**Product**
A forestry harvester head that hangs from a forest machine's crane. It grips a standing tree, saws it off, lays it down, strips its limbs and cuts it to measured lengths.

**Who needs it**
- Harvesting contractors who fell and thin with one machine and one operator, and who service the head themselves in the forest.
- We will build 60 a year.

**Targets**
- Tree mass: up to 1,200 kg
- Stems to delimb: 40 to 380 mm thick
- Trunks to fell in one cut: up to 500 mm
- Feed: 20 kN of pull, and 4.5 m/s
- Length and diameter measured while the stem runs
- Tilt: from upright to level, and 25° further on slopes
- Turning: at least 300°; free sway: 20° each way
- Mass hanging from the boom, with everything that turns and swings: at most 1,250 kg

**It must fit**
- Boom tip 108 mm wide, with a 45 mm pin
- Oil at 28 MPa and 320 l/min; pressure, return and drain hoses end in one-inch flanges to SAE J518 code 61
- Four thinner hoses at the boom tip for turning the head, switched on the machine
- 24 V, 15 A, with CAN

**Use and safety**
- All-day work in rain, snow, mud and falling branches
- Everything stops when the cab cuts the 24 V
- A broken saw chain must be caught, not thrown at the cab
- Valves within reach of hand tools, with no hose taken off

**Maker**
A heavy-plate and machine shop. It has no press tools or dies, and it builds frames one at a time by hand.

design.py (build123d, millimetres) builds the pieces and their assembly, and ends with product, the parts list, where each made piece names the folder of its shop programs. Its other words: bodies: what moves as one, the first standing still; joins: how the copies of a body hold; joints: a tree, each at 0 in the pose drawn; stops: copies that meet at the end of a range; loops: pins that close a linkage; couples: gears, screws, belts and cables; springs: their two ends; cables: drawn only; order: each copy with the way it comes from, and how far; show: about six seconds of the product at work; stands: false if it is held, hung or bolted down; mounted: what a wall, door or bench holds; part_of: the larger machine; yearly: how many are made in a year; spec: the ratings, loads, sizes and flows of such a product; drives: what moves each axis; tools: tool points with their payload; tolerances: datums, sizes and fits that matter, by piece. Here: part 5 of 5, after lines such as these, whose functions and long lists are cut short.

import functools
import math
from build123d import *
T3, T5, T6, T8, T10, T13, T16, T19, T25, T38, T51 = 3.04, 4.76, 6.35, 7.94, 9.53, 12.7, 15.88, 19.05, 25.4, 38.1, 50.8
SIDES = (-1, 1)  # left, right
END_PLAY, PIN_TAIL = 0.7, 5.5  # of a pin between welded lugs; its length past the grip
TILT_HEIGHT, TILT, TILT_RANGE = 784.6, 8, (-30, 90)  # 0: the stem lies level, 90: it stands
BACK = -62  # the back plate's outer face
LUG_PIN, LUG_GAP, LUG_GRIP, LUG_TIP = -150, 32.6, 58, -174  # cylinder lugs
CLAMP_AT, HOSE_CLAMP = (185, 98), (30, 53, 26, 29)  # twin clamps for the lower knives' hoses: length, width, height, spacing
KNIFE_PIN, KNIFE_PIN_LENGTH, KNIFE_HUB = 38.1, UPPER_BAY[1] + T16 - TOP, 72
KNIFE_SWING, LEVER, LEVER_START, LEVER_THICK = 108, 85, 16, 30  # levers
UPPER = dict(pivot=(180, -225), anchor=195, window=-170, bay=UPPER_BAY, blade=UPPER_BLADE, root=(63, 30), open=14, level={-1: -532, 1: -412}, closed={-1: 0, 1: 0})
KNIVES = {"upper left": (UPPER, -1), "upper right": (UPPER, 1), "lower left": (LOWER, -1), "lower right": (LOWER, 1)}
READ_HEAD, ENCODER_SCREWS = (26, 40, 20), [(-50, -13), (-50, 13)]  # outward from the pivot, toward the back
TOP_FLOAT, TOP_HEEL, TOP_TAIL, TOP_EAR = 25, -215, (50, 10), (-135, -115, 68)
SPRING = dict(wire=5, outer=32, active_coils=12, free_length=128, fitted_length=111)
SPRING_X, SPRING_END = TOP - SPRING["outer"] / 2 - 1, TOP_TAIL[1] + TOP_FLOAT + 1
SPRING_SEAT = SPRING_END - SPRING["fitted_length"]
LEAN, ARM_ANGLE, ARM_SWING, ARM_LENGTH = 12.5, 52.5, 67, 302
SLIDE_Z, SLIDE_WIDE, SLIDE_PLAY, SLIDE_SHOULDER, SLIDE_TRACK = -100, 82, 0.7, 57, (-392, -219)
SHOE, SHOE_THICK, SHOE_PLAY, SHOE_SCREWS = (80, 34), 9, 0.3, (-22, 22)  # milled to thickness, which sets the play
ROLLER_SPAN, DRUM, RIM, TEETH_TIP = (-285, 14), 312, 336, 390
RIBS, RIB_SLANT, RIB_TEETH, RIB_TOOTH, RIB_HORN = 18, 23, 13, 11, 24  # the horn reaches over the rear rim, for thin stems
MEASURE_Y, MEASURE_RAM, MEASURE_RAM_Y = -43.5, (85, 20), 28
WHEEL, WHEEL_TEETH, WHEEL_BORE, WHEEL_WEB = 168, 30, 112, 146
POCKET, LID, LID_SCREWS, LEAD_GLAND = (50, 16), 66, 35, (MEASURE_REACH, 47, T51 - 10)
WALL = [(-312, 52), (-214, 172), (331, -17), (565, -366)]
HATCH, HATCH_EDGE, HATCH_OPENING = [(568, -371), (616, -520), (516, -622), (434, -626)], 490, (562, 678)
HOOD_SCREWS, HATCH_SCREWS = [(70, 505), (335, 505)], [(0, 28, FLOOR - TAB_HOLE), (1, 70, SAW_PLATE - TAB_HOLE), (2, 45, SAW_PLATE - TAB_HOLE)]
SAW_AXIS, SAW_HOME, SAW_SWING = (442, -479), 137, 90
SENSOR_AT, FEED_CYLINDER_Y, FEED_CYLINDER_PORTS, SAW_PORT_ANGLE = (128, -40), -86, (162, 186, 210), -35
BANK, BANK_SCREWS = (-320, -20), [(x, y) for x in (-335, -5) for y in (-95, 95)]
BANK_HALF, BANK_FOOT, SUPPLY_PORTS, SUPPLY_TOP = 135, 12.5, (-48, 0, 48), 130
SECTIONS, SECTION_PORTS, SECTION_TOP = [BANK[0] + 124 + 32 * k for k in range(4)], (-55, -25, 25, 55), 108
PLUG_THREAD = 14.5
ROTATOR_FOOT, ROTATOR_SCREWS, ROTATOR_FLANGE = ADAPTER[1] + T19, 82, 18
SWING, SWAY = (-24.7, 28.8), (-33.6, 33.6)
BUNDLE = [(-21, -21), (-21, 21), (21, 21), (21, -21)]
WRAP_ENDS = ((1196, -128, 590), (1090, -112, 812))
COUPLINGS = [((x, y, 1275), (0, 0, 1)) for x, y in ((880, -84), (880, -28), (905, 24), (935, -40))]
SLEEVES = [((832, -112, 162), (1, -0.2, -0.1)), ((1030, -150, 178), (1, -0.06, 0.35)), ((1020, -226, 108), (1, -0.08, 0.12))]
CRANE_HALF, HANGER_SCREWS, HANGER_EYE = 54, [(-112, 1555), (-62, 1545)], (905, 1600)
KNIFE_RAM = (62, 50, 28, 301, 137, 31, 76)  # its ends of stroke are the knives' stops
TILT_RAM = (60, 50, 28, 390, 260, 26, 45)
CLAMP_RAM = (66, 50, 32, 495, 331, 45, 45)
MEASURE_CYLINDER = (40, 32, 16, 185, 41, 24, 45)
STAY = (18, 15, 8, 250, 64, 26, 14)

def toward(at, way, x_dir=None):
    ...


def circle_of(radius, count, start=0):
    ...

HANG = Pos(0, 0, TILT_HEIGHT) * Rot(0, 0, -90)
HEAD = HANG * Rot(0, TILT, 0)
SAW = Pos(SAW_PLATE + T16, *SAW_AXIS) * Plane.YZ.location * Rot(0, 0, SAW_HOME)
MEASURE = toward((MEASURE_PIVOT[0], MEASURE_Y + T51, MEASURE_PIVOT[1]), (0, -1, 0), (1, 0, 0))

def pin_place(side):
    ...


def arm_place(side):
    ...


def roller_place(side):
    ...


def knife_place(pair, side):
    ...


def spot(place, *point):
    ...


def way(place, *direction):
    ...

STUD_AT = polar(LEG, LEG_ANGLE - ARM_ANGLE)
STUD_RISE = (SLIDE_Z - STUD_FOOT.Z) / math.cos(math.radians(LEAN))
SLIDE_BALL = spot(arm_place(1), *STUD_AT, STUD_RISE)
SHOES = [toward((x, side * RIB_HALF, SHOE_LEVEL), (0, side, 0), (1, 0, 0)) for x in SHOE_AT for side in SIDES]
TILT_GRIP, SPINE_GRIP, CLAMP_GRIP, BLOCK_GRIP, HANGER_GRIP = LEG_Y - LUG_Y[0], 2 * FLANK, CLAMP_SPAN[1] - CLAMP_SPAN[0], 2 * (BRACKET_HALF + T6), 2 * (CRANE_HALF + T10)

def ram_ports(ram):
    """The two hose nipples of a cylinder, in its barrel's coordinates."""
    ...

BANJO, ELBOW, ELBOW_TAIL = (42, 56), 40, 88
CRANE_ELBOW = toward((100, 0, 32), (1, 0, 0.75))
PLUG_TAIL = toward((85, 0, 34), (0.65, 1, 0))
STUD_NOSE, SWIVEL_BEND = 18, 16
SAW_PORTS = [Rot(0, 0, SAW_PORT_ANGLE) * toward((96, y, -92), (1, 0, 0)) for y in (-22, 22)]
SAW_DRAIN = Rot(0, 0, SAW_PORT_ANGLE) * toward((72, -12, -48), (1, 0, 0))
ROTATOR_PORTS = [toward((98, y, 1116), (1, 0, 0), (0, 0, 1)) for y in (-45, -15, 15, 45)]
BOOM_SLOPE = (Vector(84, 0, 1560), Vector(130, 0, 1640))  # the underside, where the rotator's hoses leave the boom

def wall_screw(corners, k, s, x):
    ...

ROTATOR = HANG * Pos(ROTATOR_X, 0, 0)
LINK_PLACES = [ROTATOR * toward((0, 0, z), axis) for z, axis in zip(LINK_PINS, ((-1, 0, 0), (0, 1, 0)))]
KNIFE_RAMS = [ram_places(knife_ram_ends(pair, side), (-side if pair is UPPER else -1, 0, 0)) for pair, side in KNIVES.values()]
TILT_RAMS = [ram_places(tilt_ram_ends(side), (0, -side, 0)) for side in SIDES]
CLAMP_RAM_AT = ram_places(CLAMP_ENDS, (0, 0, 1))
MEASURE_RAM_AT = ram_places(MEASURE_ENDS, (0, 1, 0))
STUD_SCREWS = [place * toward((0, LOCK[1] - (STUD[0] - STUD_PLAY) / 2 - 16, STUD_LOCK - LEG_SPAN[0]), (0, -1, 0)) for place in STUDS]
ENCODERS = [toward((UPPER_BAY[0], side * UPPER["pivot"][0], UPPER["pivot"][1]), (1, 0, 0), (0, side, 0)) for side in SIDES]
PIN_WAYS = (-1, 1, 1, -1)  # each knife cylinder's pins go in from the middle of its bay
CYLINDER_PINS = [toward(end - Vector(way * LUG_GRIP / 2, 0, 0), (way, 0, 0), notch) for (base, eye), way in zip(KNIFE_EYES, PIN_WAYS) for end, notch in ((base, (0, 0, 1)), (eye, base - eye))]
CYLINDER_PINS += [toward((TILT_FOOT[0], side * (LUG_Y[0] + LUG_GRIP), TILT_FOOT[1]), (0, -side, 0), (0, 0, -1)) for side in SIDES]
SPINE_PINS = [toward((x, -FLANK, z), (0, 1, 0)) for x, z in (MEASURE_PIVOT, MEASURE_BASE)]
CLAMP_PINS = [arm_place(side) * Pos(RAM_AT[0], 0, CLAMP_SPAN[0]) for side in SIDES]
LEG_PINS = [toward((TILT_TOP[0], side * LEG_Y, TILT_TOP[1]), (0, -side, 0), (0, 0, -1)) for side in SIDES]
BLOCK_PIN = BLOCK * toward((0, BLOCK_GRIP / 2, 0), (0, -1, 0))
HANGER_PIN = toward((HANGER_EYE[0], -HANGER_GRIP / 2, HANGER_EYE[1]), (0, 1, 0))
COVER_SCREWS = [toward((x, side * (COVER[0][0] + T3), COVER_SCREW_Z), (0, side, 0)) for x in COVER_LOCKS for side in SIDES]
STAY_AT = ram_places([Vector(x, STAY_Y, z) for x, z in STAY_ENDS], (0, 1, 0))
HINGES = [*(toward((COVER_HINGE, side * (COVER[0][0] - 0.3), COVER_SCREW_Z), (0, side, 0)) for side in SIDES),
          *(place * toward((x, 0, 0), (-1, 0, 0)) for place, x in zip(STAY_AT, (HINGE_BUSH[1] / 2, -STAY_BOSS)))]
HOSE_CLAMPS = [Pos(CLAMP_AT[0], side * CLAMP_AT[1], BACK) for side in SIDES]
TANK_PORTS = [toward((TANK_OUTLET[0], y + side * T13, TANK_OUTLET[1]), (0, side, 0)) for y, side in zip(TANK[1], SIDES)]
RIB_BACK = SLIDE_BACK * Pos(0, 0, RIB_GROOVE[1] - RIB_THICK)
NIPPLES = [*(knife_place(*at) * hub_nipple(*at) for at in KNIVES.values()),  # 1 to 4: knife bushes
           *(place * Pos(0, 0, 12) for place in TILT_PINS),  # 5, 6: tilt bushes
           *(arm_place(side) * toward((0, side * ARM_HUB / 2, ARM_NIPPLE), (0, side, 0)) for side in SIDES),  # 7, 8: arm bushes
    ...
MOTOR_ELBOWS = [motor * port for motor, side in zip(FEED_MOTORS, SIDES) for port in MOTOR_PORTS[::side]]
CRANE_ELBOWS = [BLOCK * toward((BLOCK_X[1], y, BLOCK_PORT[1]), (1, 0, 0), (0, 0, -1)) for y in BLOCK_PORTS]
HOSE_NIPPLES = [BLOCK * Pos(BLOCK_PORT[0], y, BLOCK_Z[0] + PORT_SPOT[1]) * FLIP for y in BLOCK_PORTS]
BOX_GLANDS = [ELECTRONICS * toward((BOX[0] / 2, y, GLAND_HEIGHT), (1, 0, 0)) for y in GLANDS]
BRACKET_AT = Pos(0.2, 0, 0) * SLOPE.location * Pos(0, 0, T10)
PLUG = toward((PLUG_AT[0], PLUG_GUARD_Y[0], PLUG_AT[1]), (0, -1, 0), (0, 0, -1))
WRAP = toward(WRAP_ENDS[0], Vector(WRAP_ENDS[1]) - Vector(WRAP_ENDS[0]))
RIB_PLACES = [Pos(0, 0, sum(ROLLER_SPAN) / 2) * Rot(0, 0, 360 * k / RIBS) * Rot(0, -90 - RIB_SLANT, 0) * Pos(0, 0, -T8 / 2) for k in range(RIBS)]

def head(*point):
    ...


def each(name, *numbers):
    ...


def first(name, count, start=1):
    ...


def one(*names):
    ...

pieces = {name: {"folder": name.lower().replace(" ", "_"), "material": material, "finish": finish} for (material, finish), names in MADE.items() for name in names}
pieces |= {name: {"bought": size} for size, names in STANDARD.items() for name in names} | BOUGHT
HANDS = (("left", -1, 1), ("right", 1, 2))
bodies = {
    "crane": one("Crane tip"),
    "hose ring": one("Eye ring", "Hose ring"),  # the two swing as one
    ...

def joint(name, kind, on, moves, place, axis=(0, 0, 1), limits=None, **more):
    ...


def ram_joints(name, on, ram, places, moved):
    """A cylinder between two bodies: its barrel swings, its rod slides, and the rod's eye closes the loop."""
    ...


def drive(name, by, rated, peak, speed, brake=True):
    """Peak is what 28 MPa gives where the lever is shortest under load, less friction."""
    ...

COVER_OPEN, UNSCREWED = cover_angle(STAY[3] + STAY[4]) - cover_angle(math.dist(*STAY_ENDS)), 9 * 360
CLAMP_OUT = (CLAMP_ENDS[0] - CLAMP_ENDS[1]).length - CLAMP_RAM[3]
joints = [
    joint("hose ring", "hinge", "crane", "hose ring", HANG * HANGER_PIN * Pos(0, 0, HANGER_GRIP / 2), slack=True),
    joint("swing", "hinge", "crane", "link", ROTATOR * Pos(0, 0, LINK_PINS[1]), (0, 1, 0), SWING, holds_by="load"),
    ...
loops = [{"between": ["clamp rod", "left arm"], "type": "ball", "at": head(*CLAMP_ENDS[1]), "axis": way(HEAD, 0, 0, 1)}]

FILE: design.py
drives = [
    drive("rotator", one("Rotator case", "Rotator shaft"), 2250, 2500, 150),
    drive("tilt", one("Tilt barrel", "Tilt rod"), 10000, 11300, 90),  # both cylinders, from level to upright; below level the head floats and its weight brings it back
    drive("right arm", one("Clamp barrel", "Clamp rod"), 4400, 4900, 90),  # the slide takes the left arm along; each roller presses with 16 to 25 kN
    drive("measuring arm", one("Measuring barrel", "Measuring rod"), 320, 400, 60),  # reduced to 6 MPa: 1.5 to 1.9 kN at the wheel
    drive("saw swing", one("Saw housing", "Bar holder"), 250, 400, 70),
    drive("sprocket", one("Saw motor", "Saw shaft"), 72, 80, 51000, brake=False),  # the chain runs at 40 m/s
]
ram_joints("stay", "frame", STAY, STAY_AT, "cover")
ram_joints("measuring", "frame", MEASURE_CYLINDER, MEASURE_RAM_AT, "measuring arm")
for hand, side, k in HANDS:
    bodies |= {
        f"{hand} tilt barrel": each("Tilt barrel", k), f"{hand} tilt rod": each("Tilt rod", k),
        f"{hand} pin": [f"{name}-{k}" for name in ("Arm pin", "Arm bearing ball", "Arm spacer", "Pin washer", "Arm pin screw", "Track roller", "Track washer", "Circlip 35")],
        f"{hand} arm": [*one(f"{hand.title()} arm", f"{hand.title()} guard"), *(f"{name}-{k}" for name in ("Leg stud", "Stud screw", "Clamp eye ball", "Clamp pin", "Feed motor")), f"Circlip 25-{12 + k}", f"Grease nipple-{6 + k}",
                        *first("Motor screw", 8, 8 * k - 7), *first("Guard screw", 4, 4 * k - 3), *(c for name in ("Arm bush", "Motor elbow", "Banjo bolt", "Dome screw") for c in first(name, 2, 2 * k - 1))],
        f"{hand} slide ball": each("Slide bearing ball", k),
        f"{hand} roller": [*(f"{name}-{k}" for name in ("Feed shaft", "Drum", "Front rim", "Rear rim", "Roller disc")), *first("Roller rib", RIBS, RIBS * (k - 1) + 1), *first("Roller screw", 8, 8 * k - 7)],
    }
    ram_joints(f"{hand} tilt", "tilt frame", TILT_RAM, TILT_RAMS[k - 1], "frame")
    joints += [joint(f"{hand} lean", "hinge", "frame", f"{hand} pin", HEAD * pin_place(side), (side, 0, 0), (-0.5, LEAN + 1)),
               joint(f"{hand} arm", "hinge", f"{hand} pin", f"{hand} arm", HEAD * pin_place(side), (0, 0, -side), (0, ARM_SWING)),
               joint(f"{hand} slide ball", "slide", f"{hand} arm", f"{hand} slide ball", HEAD * arm_place(side) * Pos(STUD_AT[0], side * STUD_AT[1], STUD_RISE), limits=(-1, 14)),
               joint(f"{hand} roller", "hinge", f"{hand} arm", f"{hand} roller", HEAD * roller_place(side), (0, 0, side))]
    loops.append({"between": [f"{hand} slide ball", "slide"], "type": "ball", "at": head(SLIDE_BALL.X, side * SLIDE_BALL.Y, SLIDE_Z), "axis": way(HEAD, 0, 0, 1)})
    drives.append(drive(f"{hand} roller", [f"Feed motor-{k}", f"Feed shaft-{k}"], 2150, 2400, 1590))  # together 25 kN at 5.4 m/s
joints += [joint("clamp barrel", "ball", "right arm", "clamp barrel", HEAD * CLAMP_RAM_AT[0], (1, 0, 0), slack=True),
           joint("clamp rod", "slide", "clamp barrel", "clamp rod", HEAD * CLAMP_RAM_AT[0], limits=(-CLAMP_OUT, CLAMP_RAM[4] - CLAMP_OUT))]
# The cylinders' strokes end the knives' swing: the upper pair closes on stems from 30 up, the more deeply curved lower pair on those from 175.
for k, (name, (pair, side)) in enumerate(KNIVES.items(), 1):
    bodies |= {f"{name} knife": [f"{name.capitalize()} knife-1", *first("Knife bush", 2, 2 * k - 1), f"Lever bush-{k}", *each("Grease nipple", k, 8 + k), *[f"Encoder rotor-{k}"] * (pair is UPPER)],
               f"{name} barrel": each("Knife barrel", k), f"{name} rod": [f"Knife rod-{k}", f"Cylinder pin-{2 * k}", f"Spring pin-{2 * k}", f"Circlip 25-{2 * k}"]}
    joints.append(joint(f"{name} knife", "hinge", "frame", f"{name} knife", HEAD * knife_place(pair, side), (0, 0, -side), (-pair["closed"][side], KNIFE_SWING - pair["closed"][side])))
    ram_joints(name, "frame", KNIFE_RAM, KNIFE_RAMS[k - 1], f"{name} knife")
    drives.append(drive(f"{name} knife", [f"Knife barrel-{k}", f"Knife rod-{k}"], 2900, 3200, 130))


def joined(how, base, *others):
    return [[other, base, how] for other in others]


# All welds are MAG fillet or corner welds.
joins = [
    *joined("weld", "Back plate-1", *first("Spine side", 2), "Top shelf-1", "Saw plate-1", *first("Cylinder lug", 10), *first("Tab", 6), "Tab-10",
            *(c for name in ("Side rail", "Middle shelf", "Lower shelf", "Bay side", "Tilt lug", "Inner tilt lug", "Fork foot") for c in first(name, 2))),
    *joined("weld", "Front plate-1", *first("Spine side", 2), *one("Upper wear strip", "Lower wear strip", "Top shelf", "Saw plate"), *first("Ball boss", 2), *first("Boss pad", 2), *first("Middle shelf", 2)),
    *joined("weld", "Saw plate-1", *one("Fixed knife", "Saw wall", "Tank back"), *first("Pin boss", 2), *first("Spine side", 2), *first("Bay side", 2), "Tab-8", "Tab-9"),
    *(join for k, (strap, shelf) in enumerate((("Lug strap-1", "Top shelf-1"), ("Cranked strap-1", "Middle shelf-1"), ("Lug strap-2", "Saw plate-1"), ("Lug strap-3", "Lower shelf-1")))
      for join in joined("weld", strap, shelf, *first("Cylinder lug", 2, 2 * k + 1))),
    *joined("weld", "Saw floor-1", "Saw wall-1", "Tab-7"), *joined("weld", "Floor end-1", "Saw wall-1"), *joined("weld", "Tank shell-1", *first("Tank end", 2), *one("Tank back", "Filler neck")),
    *joined("weld", "Tank back-1", *first("Tank end", 2)),
    *joined("weld", "Saw hatch-1", "Shot guard-1"), *joined("weld", "Hood top-1", *one("Hood wall", "Hood strap")), *joined("weld", "Cover shell-1", *one("Cover nose", "Cover tail", "Hose hood")),
    *joined("weld", "Tilt back-1", *one("Left leg", "Right leg"), *first("Leg doubler", 2), *first("Ram lug", 4), *first("Hose eye", 4)), *joined("weld", "Crown-1", *one("Left leg", "Right leg")),
    *joined("weld", "Hose bracket-1", *one("Bracket foot", "Bracket roof", "Plug guard")), *joined("weld", "Plug guard-1", "Plug guard side-1"),
    *joined("weld", "Adapter foot-1", *first("Adapter rib", 4), *first("Adapter block", 6)), *joined("weld", "Adapter top-1", *first("Adapter rib", 4)), *joined("weld", "Hanger brace-1", *first("Hanger arm", 2)),
    ["Hose ring-1", "Eye ring-1", "linked"], *joined("press", "Measuring arm-1", "Measuring sleeve-1", "Wheel bearing outer-1"), ["Circlip 47-1", "Measuring arm-1", "snap"], *(join for plate in ("Crown-1", "Adapter foot-1") for join in joined("press", plate, *first("Dowel", 2))),
    *joined("press", "Wheel shaft-1", "Wheel bearing inner-1"), *joined("glue", "Wheel shaft-1", "Magnet-1"), *joined("press", "Slide-1", *first("Slide bearing shell", 2)),
    *([f"Circlip 25-{k}", pin, "snap"] for k, pin in enumerate([*first("Cylinder pin", 10), *first("Spine pin", 2), *first("Clamp pin", 2), *first("Leg pin", 2), *one("Block pin", "Hanger pin")], 1)),
    *joined("snap", "Ram stud-1", *each("Circlip 20", 1, 3)), ["Circlip 20-2", "Wheel shaft-1", "snap"], *([f"Circlip 35-{k}", f"Arm pin-{k}", "snap"] for k in (1, 2)),
    *(join for k, name in enumerate(KNIVES, 1) for join in joined("press", f"{name.capitalize()} knife-1", *first("Knife bush", 2, 2 * k - 1), f"Lever bush-{k}")),
    *([f"Encoder rotor-{k}", f"Knife bush-{2 * k - 1}", "glue"] for k in (1, 2)),
    *(join for k, way_in in enumerate(PIN_WAYS, 1) for join in ([f"Spring pin-{2 * k - 1}", f"Cylinder lug-{2 * k - (way_in > 0)}", "press"], [f"Spring pin-{2 * k}", f"Knife rod-{k}", "press"])),
]
for hand, side, k in HANDS:
    joins += [*joined("weld", f"Spine side-{k}", f"Middle shelf-{k}", f"Lower shelf-{k}", "Top shelf-1"), [f"Fork foot-{k}", f"Fork cheek-{k}", "weld"], [f"Leg doubler-{k}", f"{hand.title()} leg-1", "weld"],
              [f"Pin flag-{k}", f"Tilt pin-{k}", "weld"], *joined("press", f"Tilt bush-{k}", f"Leg doubler-{k}", f"{hand.title()} leg-1"), [f"Arm bearing shell-{k}", f"Ball boss-{k}", "press"],
              [f"Circlip 68-{k}", f"Ball boss-{k}", "snap"], [f"Spring pin-{8 + k}", f"Tilt lug-{k}", "press"], [f"Spring pin-{10 + k}", f"{hand.title()} leg-1", "press"],
              *joined("press", f"{hand.title()} arm-1", *first("Arm bush", 2, 2 * k - 1)), *joined("weld", f"Side rail-{k}", f"Fork foot-{k}", f"Lower shelf-{k}"),
              [f"Tilt stop-{k}", f"Tilt lug-{k}", "weld"], [f"Bay side-{k}", f"Lower shelf-{k}", "weld"],
              *joined("weld", f"Drum-{k}", f"Front rim-{k}", f"Rear rim-{k}", f"Roller disc-{k}", *first("Roller rib", RIBS, RIBS * (k - 1) + 1))]


def put(copies, place=None, direction=(0, 0, 1), travel=0, *then):
    """Copies that come from a direction of a place; `then` are further moves outward."""
    copies = [copies] if isinstance(copies, str) else list(copies)
    if then:
        return {"put": copies, "path": [way(place, *Vector(direction).normalized() * travel), *then]}
    return {"put": copies, **({"from": way(place, *direction), "travel": travel} if place else {})}


def singly(name, places, travel, start=1, direction=(0, 0, 1), then=()):
    return [put(f"{name}-{k}", place, direction, travel, *then) for k, place in enumerate(places, start)]


def group(name, *steps):
    return {"group": name, "steps": list(steps)}


def pinned(name, number, clip, place, grip, then=(), clip_then=(), lock=None):
    """A headed pin and its circlip, after the spring pin that locks it."""
    return [*(put(copy, place, DOWN, grip + PIN_TAIL + 1, *then) for copy in [f"Spring pin-{lock}"] * bool(lock) + [f"{name}-{number}"]), put(f"Circlip 25-{clip}", place, UP, 5, *clip_then)]


def moves(place, *steps):
    return [way(place, *step) for step in steps]


UP, DOWN, SAW_END, TOP_END = (0, 0, 1), (0, 0, -1), (1, 0, 0), (-1, 0, 0)
order = [
    group("throat", put("Front plate-1"), put(one("Upper wear strip", "Lower wear strip"), HEAD, DOWN, 30),
          *(step for name in ("Boss pad", "Ball boss") for step in singly(name, [HEAD * pin_place(side) for side in SIDES], 40, direction=DOWN))),
    group("tank", put("Tank shell-1"), *singly("Tank end", [HEAD * Rot(-90 * side, 0, 0) for side in SIDES], 30), put("Tank back-1", HEAD, SAW_END, 30), put("Filler neck-1", HEAD, UP, 30)),
    group("floor", put("Saw floor-1"), put("Tab-7", HEAD, TOP_END, 50)),
    group("frame", put("Back plate-1"), put(first("Spine side", 2), HEAD, DOWN, 200), put(first("Cylinder lug", 8), HEAD, DOWN, 200), put(first("Middle shelf", 2), HEAD, DOWN, 300),
          put(first("Lower shelf", 2), HEAD, DOWN, 400), put(first("Bay side", 2), HEAD, DOWN, 300), put(first("Fork foot", 2), HEAD, DOWN, 200), put(first("Side rail", 2), HEAD, DOWN, 300),
          put([*first("Lug strap", 3), "Cranked strap-1"], HEAD, DOWN, 200), put("@throat", HEAD, DOWN, 120), put("Top shelf-1", HEAD, TOP_END, 50),
          put("Saw plate-1", HEAD, SAW_END, 50), put([*first("Cylinder lug", 2, 9), *first("Tab", 6), "Tab-10", *first("Inner tilt lug", 2)], HEAD, UP, 100), put(first("Tilt lug", 2), HEAD, UP, 220),
          put(first("Tilt stop", 2), HEAD, UP, 220),
          *singly("Fork cheek", [HEAD * Rot(-90 * side, 0, 0) for side in SIDES], 50), put(["Fixed knife-1", *first("Pin boss", 2)], HEAD, SAW_END, 50), put(each("Tab", 8, 9), HEAD, TOP_END, 50), put("@tank", HEAD, TOP_END, 100),
          put("Saw wall-1", HEAD, SAW_END, 300), put("@floor", HEAD, SAW_END, 150), put("Floor end-1", HEAD, SAW_END, 80)),
    put("@frame"),
    *singly("Grease nipple", [HEAD * place for place in NIPPLES[14:18]], 10, 15), *singly("Spine screw", [HEAD * Rot(-90 * side, 0, 0) for side in SIDES], 20),
    put(first("Diameter encoder", 2), HEAD, DOWN, 100), put(first("Encoder screw", 4), HEAD, TOP_END, 35),
    *(put([f"Arm bearing shell-{k}", f"Arm bearing ball-{k}"], HEAD * pin_place(side), DOWN, 55) for _, side, k in HANDS),
    *(put(f"Circlip 68-{k}", HEAD * pin_place(side), DOWN, 25) for _, side, k in HANDS),
    put("Filler cap-1", HEAD, UP, 20), put("Drain plug-1", HEAD * TANK_PORTS[0], UP, 15), put("Oil nipple-1", HEAD * TANK_PORTS[1], UP, 15, way(HEAD, -200, 0, 200)),

    group("saw", put(one("Saw housing", "Bar holder")), put(one("Saw bar", "Nose wheel"), HEAD * SAW, UP, 35), put("Bar clamp-1", HEAD * SAW, UP, 30), put(first("Bar nut", 2), HEAD * SAW, UP, 20),
          put("Sprocket-1", HEAD * SAW, UP, 30), {"put": ["Saw chain-1"], "in_place": "wound"}, put("Chain catcher-1", HEAD * SAW, UP, 30)),
    put("@saw", HEAD * SAW, (-1, 0, 0), 1000), put(first("Saw screw", 4), HEAD, TOP_END, 35), put(one("Saw motor", "Saw shaft"), HEAD, TOP_END, 140), put(first("Saw motor screw", 2), HEAD, TOP_END, 35),
    put("Catcher screw-1", HEAD, SAW_END, 50), put("Home sensor-1", HEAD, TOP_END, 70),
    group("hood", put("Hood top-1"), put("Hood wall-1", HEAD, SAW_END, 120), put("Hood strap-1", HEAD, SAW_END, 120)),
    put("@hood", HEAD, TOP_END, 115), *singly("Hood screw", [HEAD * wall_screw(WALL, 2, *screw) for screw in HOOD_SCREWS], 25),
    group("hatch", put("Saw hatch-1"), put("Shot guard-1", HEAD, (0, -1, 0), 60)),
    put("@hatch", HEAD, (0, 0.5, -1), 200), *singly("Hatch screw", [HEAD * wall_screw(HATCH, *screw) for screw in HATCH_SCREWS], 25),

    group("measuring unit", put("Measuring arm-1"), put("Measuring sleeve-1", HEAD * MEASURE, DOWN, 110), put("Ram stud-1", HEAD * MEASURE, DOWN, 60), put("Circlip 20-3", HEAD * MEASURE, UP, 10),
          put("Lead gland-1", HEAD * MEASURE, (0, 1, 0), 12),
          put(one("Wheel bearing outer", "Wheel bearing inner"), HEAD * MEASURE, DOWN, 32), put("Circlip 47-1", HEAD * MEASURE, DOWN, 10), put("Wheel shaft-1", HEAD * MEASURE, DOWN, 40),
          put("Circlip 20-2", HEAD * MEASURE, UP, 30), put("Magnet-1", HEAD * MEASURE, UP, 30), *(put(copy, HEAD * MEASURE, DOWN, 30) for copy in ("Measuring wheel-2", "Measuring wheel-1", "Wheel web-1")),
          put([*first("Wheel screw", 4), *first("Ring screw", 6)], HEAD * MEASURE, DOWN, 40), *(put(copy, HEAD * MEASURE, UP, 25) for copy in one("Length encoder", "Lid gasket", "Encoder lid")),
          put(first("Lid screw", 6), HEAD * MEASURE, UP, 15), put(one("Measuring barrel", "Measuring rod"), HEAD * MEASURE, DOWN, 30), put("Circlip 20-1", HEAD * MEASURE, DOWN, 10)),
    put("@measuring unit", HEAD, UP, 350),
    *(step for k, place in enumerate(SPINE_PINS, 1) for step in pinned("Spine pin", k, 10 + k, HEAD * place, SPINE_GRIP, moves(HEAD, (0, -200, 0)))),
]
for k, (name, (pair, side)) in reversed(list(enumerate(KNIVES.items(), 1))):
    hub_at, ram, along = HEAD * knife_place(pair, side), [f"Knife barrel-{k}", f"Knife rod-{k}"], HEAD * KNIFE_RAMS[k - 1][0]
    bushed = [put(f"{name.capitalize()} knife-1"), put(f"Knife bush-{2 * k - 1}", hub_at, DOWN, 55), put(f"Knife bush-{2 * k}", hub_at, UP, 55), put(f"Lever bush-{k}", hub_at, UP, 35),
              *[put(f"Encoder rotor-{k}", hub_at, DOWN, 12)] * (pair is UPPER), *(put(f"Grease nipple-{n}", HEAD * NIPPLES[n - 1], UP, 10) for n in (k, 8 + k))]
    rod_pin = pinned("Cylinder pin", 2 * k, 2 * k, HEAD * CYLINDER_PINS[2 * k - 1], LUG_GRIP, lock=2 * k)
    if name == "lower right":  # the saw's hood stands beside it
        order += [put(ram, HEAD, (0, side, 0), 28, way(along, 0, 0, 310)), group(f"{name} knife", *bushed), put(f"@{name} knife", along, UP, 55, way(HEAD, 0, 0, -300)), *rod_pin]
    else:
        order += [group(f"{name} knife", *bushed, put(ram, along, DOWN, 60), *rod_pin), put(f"@{name} knife", HEAD, (0, side, 0), 28, way(along, 0, 0, 400))]
    pin_way, clip_way = {"lower left": ([(-210, 0, 0), (0, 0, -300)], [(0, -60, 0), (0, 0, -300)]), "lower right": ([(0, 0, -200)], [(-115, 0, 0), (0, 0, -300)])}.get(name, ([(0, -side * 150, 0)], []))
    order += [*pinned("Cylinder pin", 2 * k - 1, 2 * k - 1, HEAD * CYLINDER_PINS[2 * k - 2], LUG_GRIP, moves(HEAD, *pin_way), moves(HEAD, *clip_way), 2 * k - 1), put(f"Knife pin-{k}", HEAD, TOP_END, KNIFE_PIN_LENGTH),
              *(put(copies, HEAD, TOP_END, 35) for copies in (f"Pin keeper-{k}", first("Keeper screw", 2, 2 * k - 1), f"Pin washer-{2 + k}", f"Knife pin screw-{k}"))]
order += [
    group("top knife", put("Top knife-1"), put("Top slide-1", HEAD, SAW_END, 30), put(first("Top knife screw", 3), HEAD, SAW_END, 40)),
    put("@top knife", HEAD, TOP_END, 40), put("Top spring-1", HEAD, TOP_END, 40), put("Top guide-1", HEAD, TOP_END, 45), put([*first("Guide screw", 6), "Grease nipple-19"], HEAD, TOP_END, 60),
    group("rib", put("Slide rib-1"), *singly("Rib shoe", [HEAD * RIB_BACK * place for place in SHOES], 15), *singly("Shoe screw", [HEAD * RIB_BACK * place for place in SHOES for _ in SHOE_SCREWS], 25)),
    put("Slide-1", HEAD, (0, -1, 0), 600), put("@rib", HEAD, UP, 60), put(first("Rib screw", 4), HEAD, UP, 45),
    *(put(f"Grease nipple-{12 + k}", HEAD, TOP_END, 9, way(HEAD, 0, side * 250, 0)) for _, side, k in HANDS),
    *(put([f"Slide bearing shell-{k}", f"Slide bearing ball-{k}"], HEAD, DOWN, 35, way(HEAD, 0, side * 250, 0)) for _, side, k in HANDS),
    put([*one("Clamp barrel", "Clamp rod"), *first("Clamp eye ball", 2)], HEAD, (0, 1, 0), 800),
]
for hand, side, k in HANDS:
    pin_at, arm_at, axle = HEAD * pin_place(side), HEAD * arm_place(side), HEAD * roller_place(side)
    order += [
        group(f"{hand} arm", put(f"{hand.title()} arm-1"), put(f"Arm bush-{2 * k - 1}", pin_at, DOWN, 50), put(f"Arm bush-{2 * k}", pin_at, UP, 50), put(f"Grease nipple-{6 + k}", HEAD * NIPPLES[5 + k], UP, 10)),
        put(f"Arm spacer-{k}", pin_at, UP, 20), put(f"@{hand} arm", pin_at, (0, side, 0), 95, way(HEAD, 0, side * 250, 0)),
        put(f"Arm pin-{k}", pin_at, UP, 300), put(f"Pin washer-{k}", pin_at, DOWN, 20), put(f"Arm pin screw-{k}", pin_at, DOWN, 40), put(f"Leg stud-{k}", pin_at, UP, 160),
        put(f"Stud screw-{k}", HEAD * STUD_SCREWS[k - 1], UP, 140, way(HEAD, 0, 0, 150)),
        *pinned("Clamp pin", k, 12 + k, HEAD * CLAMP_PINS[k - 1], CLAMP_GRIP), put(f"Track roller-{k}", pin_at, UP, 40), put(f"Track washer-{k}", pin_at, UP, 12), put(f"Circlip 35-{k}", pin_at, UP, 10),
        put(f"Wing cap-{k}", HEAD, UP, 50), put(first("Cap screw", 4, 4 * k - 3), HEAD, UP, 25),
        put([f"Feed motor-{k}", f"Feed shaft-{k}"], axle, DOWN, 130), put(first("Motor screw", 8, 8 * k - 7), axle, DOWN, 45),
        group(f"{hand} roller", put(f"Drum-{k}"), put(f"Roller disc-{k}", axle, DOWN, 150), put(f"Front rim-{k}", axle, DOWN, 20), put(f"Rear rim-{k}", axle, UP, 20),
              *singly("Roller rib", [axle * place for place in RIB_PLACES], 50, RIBS * (k - 1) + 1, (0, 1, 0))),
        put(f"@{hand} roller", axle, DOWN, 200), put(first("Roller screw", 8, 8 * k - 7), axle, DOWN, 40), *(put(first(name, 2, 2 * k - 1), arm_at, (0, side, 0), 80) for name in ("Motor elbow", "Banjo bolt")),
        put(first("Dome screw", 2, 2 * k - 1), arm_at, UP, 25), put(f"{hand.title()} guard-1", arm_at, (0.4, side, 0.8), 150), put(first("Guard screw", 4, 4 * k - 3), arm_at, (0, side, 0), 30),
        put([f"Tilt barrel-{k}", f"Tilt rod-{k}"], HANG, UP, 60), *pinned("Cylinder pin", 8 + k, 8 + k, HEAD * CYLINDER_PINS[7 + k], LUG_GRIP, lock=8 + k),
    ]
order += [
    group("electronics", put("Electronics box-1"), put(first("Gland", 6), HEAD, SAW_END, 12), put(first("Board spacer", 4), HEAD, UP, 40), put("Board-1", HEAD, UP, 40), put(first("Board screw", 4), HEAD, UP, 30),
          put("Box gasket-1", HEAD, UP, 10), put("Box lid-1", HEAD, UP, 10), put(first("Box screw", 6), HEAD, UP, 15)),
    put("@electronics", HEAD, UP, 60), put(first("Foot screw", 2), HEAD, UP, 40), put("Valve bank-1", HEAD, UP, 200), put(first("Bank screw", 4), HEAD, UP, 30),
    put(first("Hose clamp", 2), HEAD, UP, 40), put(first("Clamp screw", 2), HEAD, UP, 40),
    put(one("Stay tube", "Stay rod"), HEAD, UP, 150), put("Hinge bush-3", HEAD * HINGES[2], UP, 6), put("Hinge screw-3", HEAD * HINGES[2], UP, 18),
    group("cover", put("Cover shell-1"), put("Cover nose-1", HEAD, TOP_END, 40), put("Cover tail-1", HEAD, SAW_END, 40), put("Hose hood-1", HEAD, UP, 40)),
    put("@cover", HEAD, UP, 280), *(put(f"Hinge {name}-{k}", HEAD * HINGES[k - 1], UP, 18) for k in (1, 2, 4) for name in ("bush", "screw")), *singly("Cover screw", [HEAD * place for place in COVER_SCREWS], 20),

    group("tilt frame", put("Tilt back-1"), put(first("Hose eye", 4), HANG, (1, 0, 0), 30), put(first("Ram lug", 4), HANG, (-1, 0, 0), 60), put(first("Leg doubler", 2), HANG, (-1, 0, 0), 200),
          put("Left leg-1", HANG, (0, -1, 0), 60), put("Right leg-1", HANG, (0, 1, 0), 60), put("Crown-1", HANG, UP, 40), *singly("Tilt bush", [HANG * Rot(90 * side, 0, 0) for side in SIDES], 35)),
    put(first("Tilt shim", 2), HEAD, UP, 100), put("@tilt frame", HANG, UP, 700),
    *(step for _, side, k in HANDS for step in (group(f"tilt pin {k}", put(f"Tilt pin-{k}"), put(f"Pin flag-{k}", HEAD, (0, side, 0), 20)), put(f"@tilt pin {k}", HEAD, (0, side, 0), 80),
                                                put(f"Flag screw-{k}", HEAD, (0, side, 0), 35), put(f"Grease nipple-{4 + k}", HEAD, (0, side, 0), 12), *pinned("Leg pin", k, 14 + k, HANG * LEG_PINS[k - 1], TILT_GRIP, lock=10 + k))),
    group("adapter", put("Adapter foot-1"), put(first("Adapter rib", 4), HANG, UP, 40), *singly("Adapter block", [HANG] * 6, 100), put("Adapter top-1", HANG, UP, 40), put(one("Rotator case", "Rotator shaft"), HANG, UP, 40),
          *(put(f"Rotator nut-{k}", HANG, (x, y, 0), 60) for k, (x, y) in enumerate(circle_of(ROTATOR_SCREWS, 6), 1)), put(first("Rotator screw", 6), HANG, DOWN, 160)),
    put("@adapter", HANG, UP, 60), put(first("Adapter screw", 4), HANG, DOWN, 40), put(first("Dowel", 2), HANG, DOWN, 40),
    group("bracket", put("Hose bracket-1"), put("Bracket foot-1", HANG * BRACKET_AT, DOWN, 30), put("Bracket roof-1", HANG, UP, 80), put("Plug guard-1", HANG, (0, -1, 0), 40),
          put("Plug guard side-1", HANG, (0, -1, 0), 20)),
    put("@bracket", HANG * BRACKET_AT, UP, 60), put(first("Bracket screw", 6), HANG * BRACKET_AT, UP, 32), put(first("Bracket nut", 6), HANG * BRACKET_AT, DOWN, 16),
    put("Harness plug-1", HANG, (0, -1, 0), 15, way(HANG, 60, 0, -110)), put("Plug nut-1", HANG, (0, 1, 0), 60, way(HANG, 150, 0, 0)),
    group("hose block", put("Hose block-1"), put(first("Crane elbow", 3), HANG, (1, 0, 0), 20), put(first("Flange screw", 12), HANG, (1, 0, 0), 45), put(first("Hose nipple", 3), HANG, DOWN, 20)),
    put("@hose block", HANG, (1, 0, 0.3), 120), *pinned("Block pin", 1, 17, HANG * BLOCK_PIN, BLOCK_GRIP, clip_then=moves(HANG, (40, 0, -150))),
    put("Swing link-1", HANG, UP, 150), put("Lower link pin-1", LINK_PLACES[0], DOWN, 170), put("Link nut-1", LINK_PLACES[0], UP, 15),
    *(put(first(name, 4), HANG, (1, 0, 0), 15) for name in ("Rotator stud", "Rotator elbow")), put("Crane tip-1", HANG, UP, 150), put("Upper link pin-1", LINK_PLACES[1], DOWN, 230), put("Link nut-2", LINK_PLACES[1], UP, 15),
    group("hanger", put("Hanger brace-1"), *singly("Hanger arm", [HANG * Rot(-90 * side, 0, 0) for side in SIDES], 30)),
    put("@hanger", HANG, (1, 0, 0), 300), *singly("Hanger screw", [HANG * Rot(-90 * side, 0, 0) for side in SIDES for _ in HANGER_SCREWS], 40), put(one("Eye ring", "Hose ring"), HANG, DOWN, 100),
    *pinned("Hanger pin", 1, 18, HANG * HANGER_PIN, HANGER_GRIP), put(first("Hose coupling", 4), HANG, DOWN, 150),
]


def port(body, place, length=0, way_in=False):
    """Where a line leaves a place along its z, or comes into it."""
    return body, spot(place, 0, 0, length), Vector(way(place, 0, 0, -1 if way_in else 1))


def through(body, place, length):
    return [port(body, place), port(body, place, length)]


def via(body, place, *points, side=1):
    return [(body, spot(place, x, side * y, z), None) for x, y, z in points]


def bank_port(x, y, z, direction):
    return port("frame", HEAD * toward((x, y, z), direction))


def line(d, *points, finish="black rubber"):
    """A hose or lead; between its ends it runs smoothly from point to point."""
    run = []
    for k, (body, at, direction) in enumerate(points):
        if direction is None:
            back, on = at - points[k - 1][1], points[k + 1][1] - at
            direction = (back.normalized() * on.length + on.normalized() * back.length).normalized()
        run.append([body, list(at), list(direction)])
    return {"d": d, "finish": finish, "through": run}

def crane_line(d, k, body, place, *points):
    """From the hose block down through the loop and up to the crane's coupling at the hanger."""
    return line(d, port(body, HANG * place, 100), *points, *through("crane", HANG * WRAP * Pos(*BUNDLE[k]), math.dist(*WRAP_ENDS)), *through("crane", HANG * toward(*COUPLINGS[k]), 122))


ROTATOR_LOOP = {"link": [(108, 1330)], "crane": [(190, 1418), (220, 1482), (199, 1550)]}  # slack for the link's swing and sway, between the hanger's arms
LOOP_SPREAD = 0.85  # the four hoses draw together above their ports


def rotator_line(place):
    """From an elbow of the rotator up past the link and in a bow to the boom."""
    y, (low, high) = LOOP_SPREAD * place.position.Y, BOOM_SLOPE
    return line(18, port("rotator case", ROTATOR * place * toward((0, 0, STUD_NOSE + SWIVEL_BEND), (1, 0, 0)), 85),
                *(point for body, points in ROTATOR_LOOP.items() for point in via(body, ROTATOR, *((x, y, z) for x, z in points))),
                port("crane", ROTATOR * toward((low + high) / 2 + Vector(0, y, 0), (high - low).cross(Vector(0, 1, 0)))))


def sleeve(k):
    return through("tilt frame", HANG * toward(*SLEEVES[k]), 90)


def spiral_guard(d, body, place, radius, length):
    """A yellow strip, wound round hoses."""
    count = round(length / d * 0.9) * 6
    return line(d, *((body, spot(place, *polar(radius, 60 * k), length * k / count), Vector(way(place, *polar(1, 60 * k + 90), 0))) for k in range(count + 1)), finish="#d9b23a plastic")


def ram_port(body, ram, place, k):
    return port(body, HEAD * place * ram_ports(ram)[k], way_in=True)


def clamped(side, k):
    long, _, high, spacing = HOSE_CLAMP
    return through("frame", HEAD * HOSE_CLAMPS[side > 0] * toward((-long / 2, side * k * spacing / 2, high / 2), SAW_END), long)


def terminal(k):
    """Out of the electronics box, from the board's terminal through a gland."""
    return [port("frame", HEAD * BOX_GLANDS[k], length) for length in (-16, 25)]


def saw_port(x):
    return port("frame", HEAD * SAW * Pos(x, FEED_CYLINDER_Y, 3))


# Oil: the carrier's pump gives 320 l/min at 28 MPa through the hose block to the valve bank, with a return and a drain line beside it. The bank's spools
# work both feed motors, the upper knives, the lower knives, the roller clamp, the tilt, the measuring cylinder, the saw motor and the saw's feed cylinder.
# Its reducing valves set the pressure of knives, rollers, measuring wheel and saw feed; all three motors have a case drain. The rotator has its own four
# 24 V, 15 A: from the carrier's fuse, behind the cab's stop button and door switch, with CAN through the harness plug to the board's J1. With it off, the spools
# spring to neutral; the saw feed's shuts both its cylinder's ports, and the bar stops where it is. The board's 15 high-side switches (0.75 A, each with its own fuse) work the coils through J2: a chafed lead starts nothing,
# and a switch that fails shut is read back and reported, whereupon the carrier drops the 24 V.
# 24 V, 0.2 A, fused on the board: the two diameter encoders (J3, J4), the length encoder (J5) and the saw's home switch (J6), which blocks feeding once
# the bar has swung 6 degrees. The board's lamp is for service, with the lid off.
# 5 V, 0.1 A: the board's step-down converter, for its controller and CAN driver.
SECTION_Z, SUPPLY = BACK + SECTION_TOP, [port("frame", HEAD * Pos(BANK[0] + 25, y, BACK + SUPPLY_TOP), way_in=True) for y in SUPPLY_PORTS]
cables = [
    crane_line(36, 0, "hose block", CRANE_ELBOWS[0] * CRANE_ELBOW, *via("tilt frame", HANG, (506, -149, 418), (640, -218, 233), (860, -290, 101), (1090, -310, 71), (1257, -249, 190), (1261, -190, 400))),
    crane_line(38, 1, "hose block", CRANE_ELBOWS[1] * CRANE_ELBOW, *via("tilt frame", HANG, (521, -32, 440), (662, -75, 257)), *sleeve(0), *sleeve(1), *via("tilt frame", HANG, (1220, -135, 331))),
    crane_line(38, 2, "hose block", CRANE_ELBOWS[2] * CRANE_ELBOW, *via("tilt frame", HANG, (501, 30, 450), (620, -89, 234), (823, -188, 116)), *sleeve(2), *via("tilt frame", HANG, (1272, -188, 231), (1293, -128, 412))),
    crane_line(28, 3, "tilt frame", PLUG * PLUG_TAIL, *via("tilt frame", HANG, (430, -195, 560), (560, -205, 370), (760, -180, 190), (1020, -185, 135), (1220, -175, 230), (1265, -150, 420))),
    spiral_guard(18, "crane", HANG * WRAP, 56, math.dist(*WRAP_ENDS)), *(spiral_guard(7, "tilt frame", HANG * toward(*place), 22, 70) for place in SLEEVES),
    *map(rotator_line, ROTATOR_PORTS),

    line(42, port("hose block", HANG * HOSE_NIPPLES[0], 80), *via("tilt frame", HANG, (352, -88, 553), (378, -81, 388)), *via("frame", HEAD, (232, -56, 300), (38, -36, 276), (-163, -47, 269)), SUPPLY[0]),
    line(42, port("hose block", HANG * HOSE_NIPPLES[1], 80), *via("tilt frame", HANG, (359, 1, 549), (396, 2, 393)), *via("frame", HEAD, (248, 2, 284), (48, 2, 257), (-168, 1, 252)), SUPPLY[1]),
    line(42, port("hose block", HANG * HOSE_NIPPLES[2], 80), *via("tilt frame", HANG, (357, 92, 548), (384, 84, 401)), *via("frame", HEAD, (251, 59, 313), (43, 38, 276), (-166, 44, 267)), SUPPLY[2]),
    line(8, *terminal(2), *via("frame", HEAD, (-328, -35, 15), (-351, -79, 105), (-236, -76, 165), (-135, -63, 212), (36, -89, 238), (271, -109, 207)), *via("tilt frame", HANG, (392, -109, 402), (301, -114, 582), (226, -94, 683), (208, -80, 805)),
         port("tilt frame", HANG * PLUG, -PLUG_THREAD)),
    line(8, *terminal(3), port("frame", HEAD * toward((BANK[0], 13, -30), (1, 0, 0)))),

    *(line(14, bank_port(SECTIONS[2], side * 25, SECTION_Z, UP), *via("frame", HEAD, (-156, 19, 193), (-82, 37, 236), (128, 80, 235), (275, 105, 191), side=side), *via("tilt frame", HANG, (371, 130, 298), (276, 102, 415), (158, 115, 452), side=side),
           ram_port(f"{hand} tilt barrel", TILT_RAM, TILT_RAMS[k - 1][0], 1)) for hand, side, k in HANDS),
    *(line(14, bank_port(SECTIONS[2], side * 55, SECTION_Z, UP), *via("frame", HEAD, (-144, 32, 176), (-100, 62, 241), (108, 100, 240), (277, 131, 206), side=side), *via("tilt frame", HANG, (381, 144, 316), (274, 132, 443), (167, 121, 462), side=side),
           ram_port(f"{hand} tilt barrel", TILT_RAM, TILT_RAMS[k - 1][0], 0)) for hand, side, k in HANDS),
    *(line(36, bank_port(-240, side * BANK_HALF, 24, (0, side, 0)), *via("frame", HEAD, (-274, 330, 42), (-252, 491, 35), (-199, 630, -66), side=side),
           port(f"{hand} arm", HEAD * MOTOR_ELBOWS[2 * k - 1] * toward((0, 0, ELBOW), (1, 0, 0)), ELBOW_TAIL, True)) for hand, side, k in HANDS),
    *(line(36, bank_port(-300, side * BANK_HALF, 24, (0, side, 0)), *via("frame", HEAD, (-340, 311, 41), (-303, 478, 24), (-236, 590, -60), side=side),
           port(f"{hand} arm", HEAD * MOTOR_ELBOWS[2 * k - 2] * toward((0, 0, ELBOW), (1, 0, 0)), ELBOW_TAIL, True)) for hand, side, k in HANDS),
    *(line(16, bank_port(-270, side * BANK_HALF, 30, (0, side, 0)), *via("frame", HEAD, (-308, 330, 35), (-265, 490, -30), side=side),
           port(f"{hand} arm", HEAD * arm_place(side) * Pos(ARM_LENGTH, side * 80, 124), way_in=True)) for hand, side, k in HANDS),
    line(16, bank_port(SECTIONS[1], 55, SECTION_Z, UP), *via("frame", HEAD, (-134, 103, 105), (-98, 149, 68), (-105, 151, -70), (-178, 271, -121)), ram_port("clamp barrel", CLAMP_RAM, CLAMP_RAM_AT[0], 0)),
    line(16, bank_port(SECTIONS[1], 25, SECTION_Z, UP), *via("frame", HEAD, (-131, 87, 123), (-92, 135, 76), (-131, 139, -70), (-179, 219, -101)), ram_port("clamp barrel", CLAMP_RAM, CLAMP_RAM_AT[0], 1)),
    *(line(12, bank_port(BANK[0], -side * 122, -8, TOP_END), *via("frame", HEAD, (-410, 141, -5), (x, 155, -132), side=-side), ram_port(f"upper {hand} barrel", KNIFE_RAM, KNIFE_RAMS[k - 1][0], 0))
      for (hand, side, k), x in zip(HANDS, (-452, -490))),
    *(line(12, bank_port(BANK[0], -side * 102, 10, TOP_END), *via("frame", HEAD, (-456, 137, -37), (x, 140, -62), side=-side), ram_port(f"upper {hand} barrel", KNIFE_RAM, KNIFE_RAMS[k - 1][0], 1))
      for (hand, side, k), x in zip(HANDS, (-452, -490))),
    line(12, bank_port(BANK[1], 112, -24, SAW_END), *clamped(1, 1), *via("frame", HEAD, (300, 112, -58), (378, 104, -97)), ram_port("lower left barrel", KNIFE_RAM, KNIFE_RAMS[2][0], 0)),
    line(12, bank_port(BANK[1], 84, -24, SAW_END), *clamped(1, -1), *via("frame", HEAD, (300, 91, -58), (371, 89, -83)), ram_port("lower left barrel", KNIFE_RAM, KNIFE_RAMS[2][0], 1)),
    line(12, bank_port(BANK[1], -112, -24, SAW_END), *clamped(-1, 1), *via("frame", HEAD, (257, -114, -91), (298, -120, -150)), ram_port("lower right barrel", KNIFE_RAM, KNIFE_RAMS[3][0], 0)),
    line(12, bank_port(BANK[1], -84, -24, SAW_END), *clamped(-1, -1), *via("frame", HEAD, (263, -99, -102), (295, -107, -149)), ram_port("lower right barrel", KNIFE_RAM, KNIFE_RAMS[3][0], 1)),
    *(line(10, bank_port(BANK[1], MEASURE_RAM_Y, z, SAW_END), ram_port("measuring barrel", MEASURE_CYLINDER, MEASURE_RAM_AT[0], k)) for k, z in enumerate((-10, -30))),
    line(28, bank_port(BANK[1], 90, 14, SAW_END), *via("frame", HEAD, (130, 98, 5), (290, 95, -12), (455, 160, -15), (490, 300, -55), (475, 400, -220)), port("frame", HEAD * SAW * SAW_PORTS[0], way_in=True)),
    line(28, bank_port(BANK[1], 120, 14, SAW_END), *via("frame", HEAD, (130, 129, 6), (296, 127, -16), (429, 182, -23), (457, 290, -73), (456, 370, -230)), port("frame", HEAD * SAW * SAW_PORTS[1], way_in=True)),
    line(12, bank_port(BANK[1], 30, 40, SAW_END), *via("frame", HEAD, (130, 30, 49), (296, 40, -10), (444, 84, -36), (508, 250, -34), (511, 366, -148), (498, 385, -265)), saw_port(FEED_CYLINDER_PORTS[0])),
    line(12, bank_port(BANK[1], 10, 40, SAW_END), *via("frame", HEAD, (130, 10, 50), (290, 25, -10), (440, 70, -20), (520, 240, -20), (522, 345, -130), (508, 368, -250)), saw_port(FEED_CYLINDER_PORTS[1])),
    line(12, bank_port(BANK[1], 52, 40, SAW_END), *via("frame", HEAD, (130, 52, 46), (296, 62, -8), (437, 125, -53), (482, 264, -51), (476, 372, -203)), port("frame", HEAD * SAW * SAW_DRAIN, way_in=True)),
    line(8, port("frame", HEAD * TANK_PORTS[1], 30), *via("frame", HEAD, (530, 250, -52), (528, 320, -150), (520, 345, -240)), saw_port(FEED_CYLINDER_PORTS[2])),

    *(line(6, *terminal(k), *via("frame", HEAD, (-351, 129, -25), (-421, 128, -44), (-473, 129, -72), (-550, 130, -92), (-604, 130, -130), side=side),
           port("frame", HEAD * place * toward((ENCODER_SCREWS[0][0], side * READ_HEAD[1] / 2, READ_HEAD[2] / 2), (0, -side, 0)))) for side, place, k in zip(SIDES, ENCODERS, (0, 5))),
    line(6, *terminal(1), *via("frame", HEAD, (-340, -56, -29), (-321, -142, -37), (-131, -147, -50), (40, -109, -53), (155, -70, -28), (231, -37, -58)),
         *(port("measuring arm", HEAD * MEASURE * toward(LEAD_GLAND, (0, 1, 0)), length, True) for length in (22, 19 - LEAD_GLAND[1]))),
    line(6, *terminal(4), *via("frame", HEAD, (-336, 70, -27), (-329, 130, -39), (-104, 162, -45), (277, 139, -50), (450, 198, -46), (491, 304, -90), (504, 353, -270), (483, 353, -345)),
         port("frame", HEAD * SAW * Pos(*SENSOR_AT, -T16 - 20))),
]


def grip(knives, arms):
    return {**{f"{name} knife": max(0, knives - pair["closed"][side]) for name, (pair, side) in KNIVES.items()}, "right arm": arms, "measuring arm": arms / 4}


STEM = head(0, 0, -490)
product = {
    "name": "Two-roller forestry harvester head",
    "yearly": 60,
    "part_of": "forest machine's crane",
    "stands": False,
    "mounted": ["Crane tip-1", *first("Hose coupling", 4)],
    "pieces": pieces,
    "bodies": bodies,
    "joins": joins,
    "joints": joints,
    "loops": loops,
    "couples": [{"follows": "nose wheel", "drive": "sprocket", "between": ["Nose wheel-1", "Sprocket-1"], "belt": "Saw chain-1"}],
    "drives": drives,
    "stops": [*({"joint": "top knife", "at": at, "between": ["Top slide-1", "Top guide-1"]} for at in (0, TOP_FLOAT)), *({"joint": "swing", "at": at, "between": ["Swing link-1", "Crane tip-1"]} for at in SWING),
              *({"joint": "sway", "at": at, "between": ["Rotator case-1", "Swing link-1"]} for at in SWAY), {"joint": "tilt", "at": TILT_RANGE[0] - TILT, "between": ["Leg doubler-1", "Tilt stop-1"]},
              {"joint": "cover", "at": 0, "between": ["Cover shell-1", "Back plate-1"]}, {"joint": "cover", "at": COVER_OPEN, "between": ["Stay rod-1", "Stay tube-1"]}],
    "springs": [{"copy": "Top spring-1", "from": ["frame", head(SPRING_X, 0, SPRING_SEAT + SPRING["fitted_length"])], "to": ["top knife", head(SPRING_X, 0, SPRING_SEAT)]}],
    "cables": cables,
    "order": order,
    "tolerances": {"together": [["Crown", "Adapter foot"]]},
    "tools": [{"on": "Upper wear strip-1", "at": STEM, "payload_kg": 1200}],
    "show": [{"move": {"tilt": TILT_RANGE[1] - TILT, "rotator": 20}, "seconds": 1.2}, {"move": grip(66, 34), "seconds": 0.7}, {"move": {"saw swing": SAW_SWING, "sprocket": 2880}, "seconds": 1},
             {"move": {"saw swing": 0, "sprocket": 4320}, "seconds": 0.5}, {"move": {"tilt": 0, "rotator": 0}, "seconds": 1},
             {"move": {"left roller": 720, "right roller": 720, "measuring wheel": 720 * TEETH_TIP / WHEEL}, "seconds": 1.2, "steady": True}, {"move": grip(0, 0), "seconds": 0.6}],
    "spec": {"grams": 980000 + 130000, "volts": 24, "loads": [{"in": "Hose block-1", "bar": 280}],
             "flows": [{"of": "oil", "bar": 280, "bore": 20, "in": list(spot(HANG * inlet, 0, 0, -4)), "out": list(spot(HANG * outlet, 0, 0, -18))} for inlet, outlet in zip(CRANE_ELBOWS, HOSE_NIPPLES)]},
}
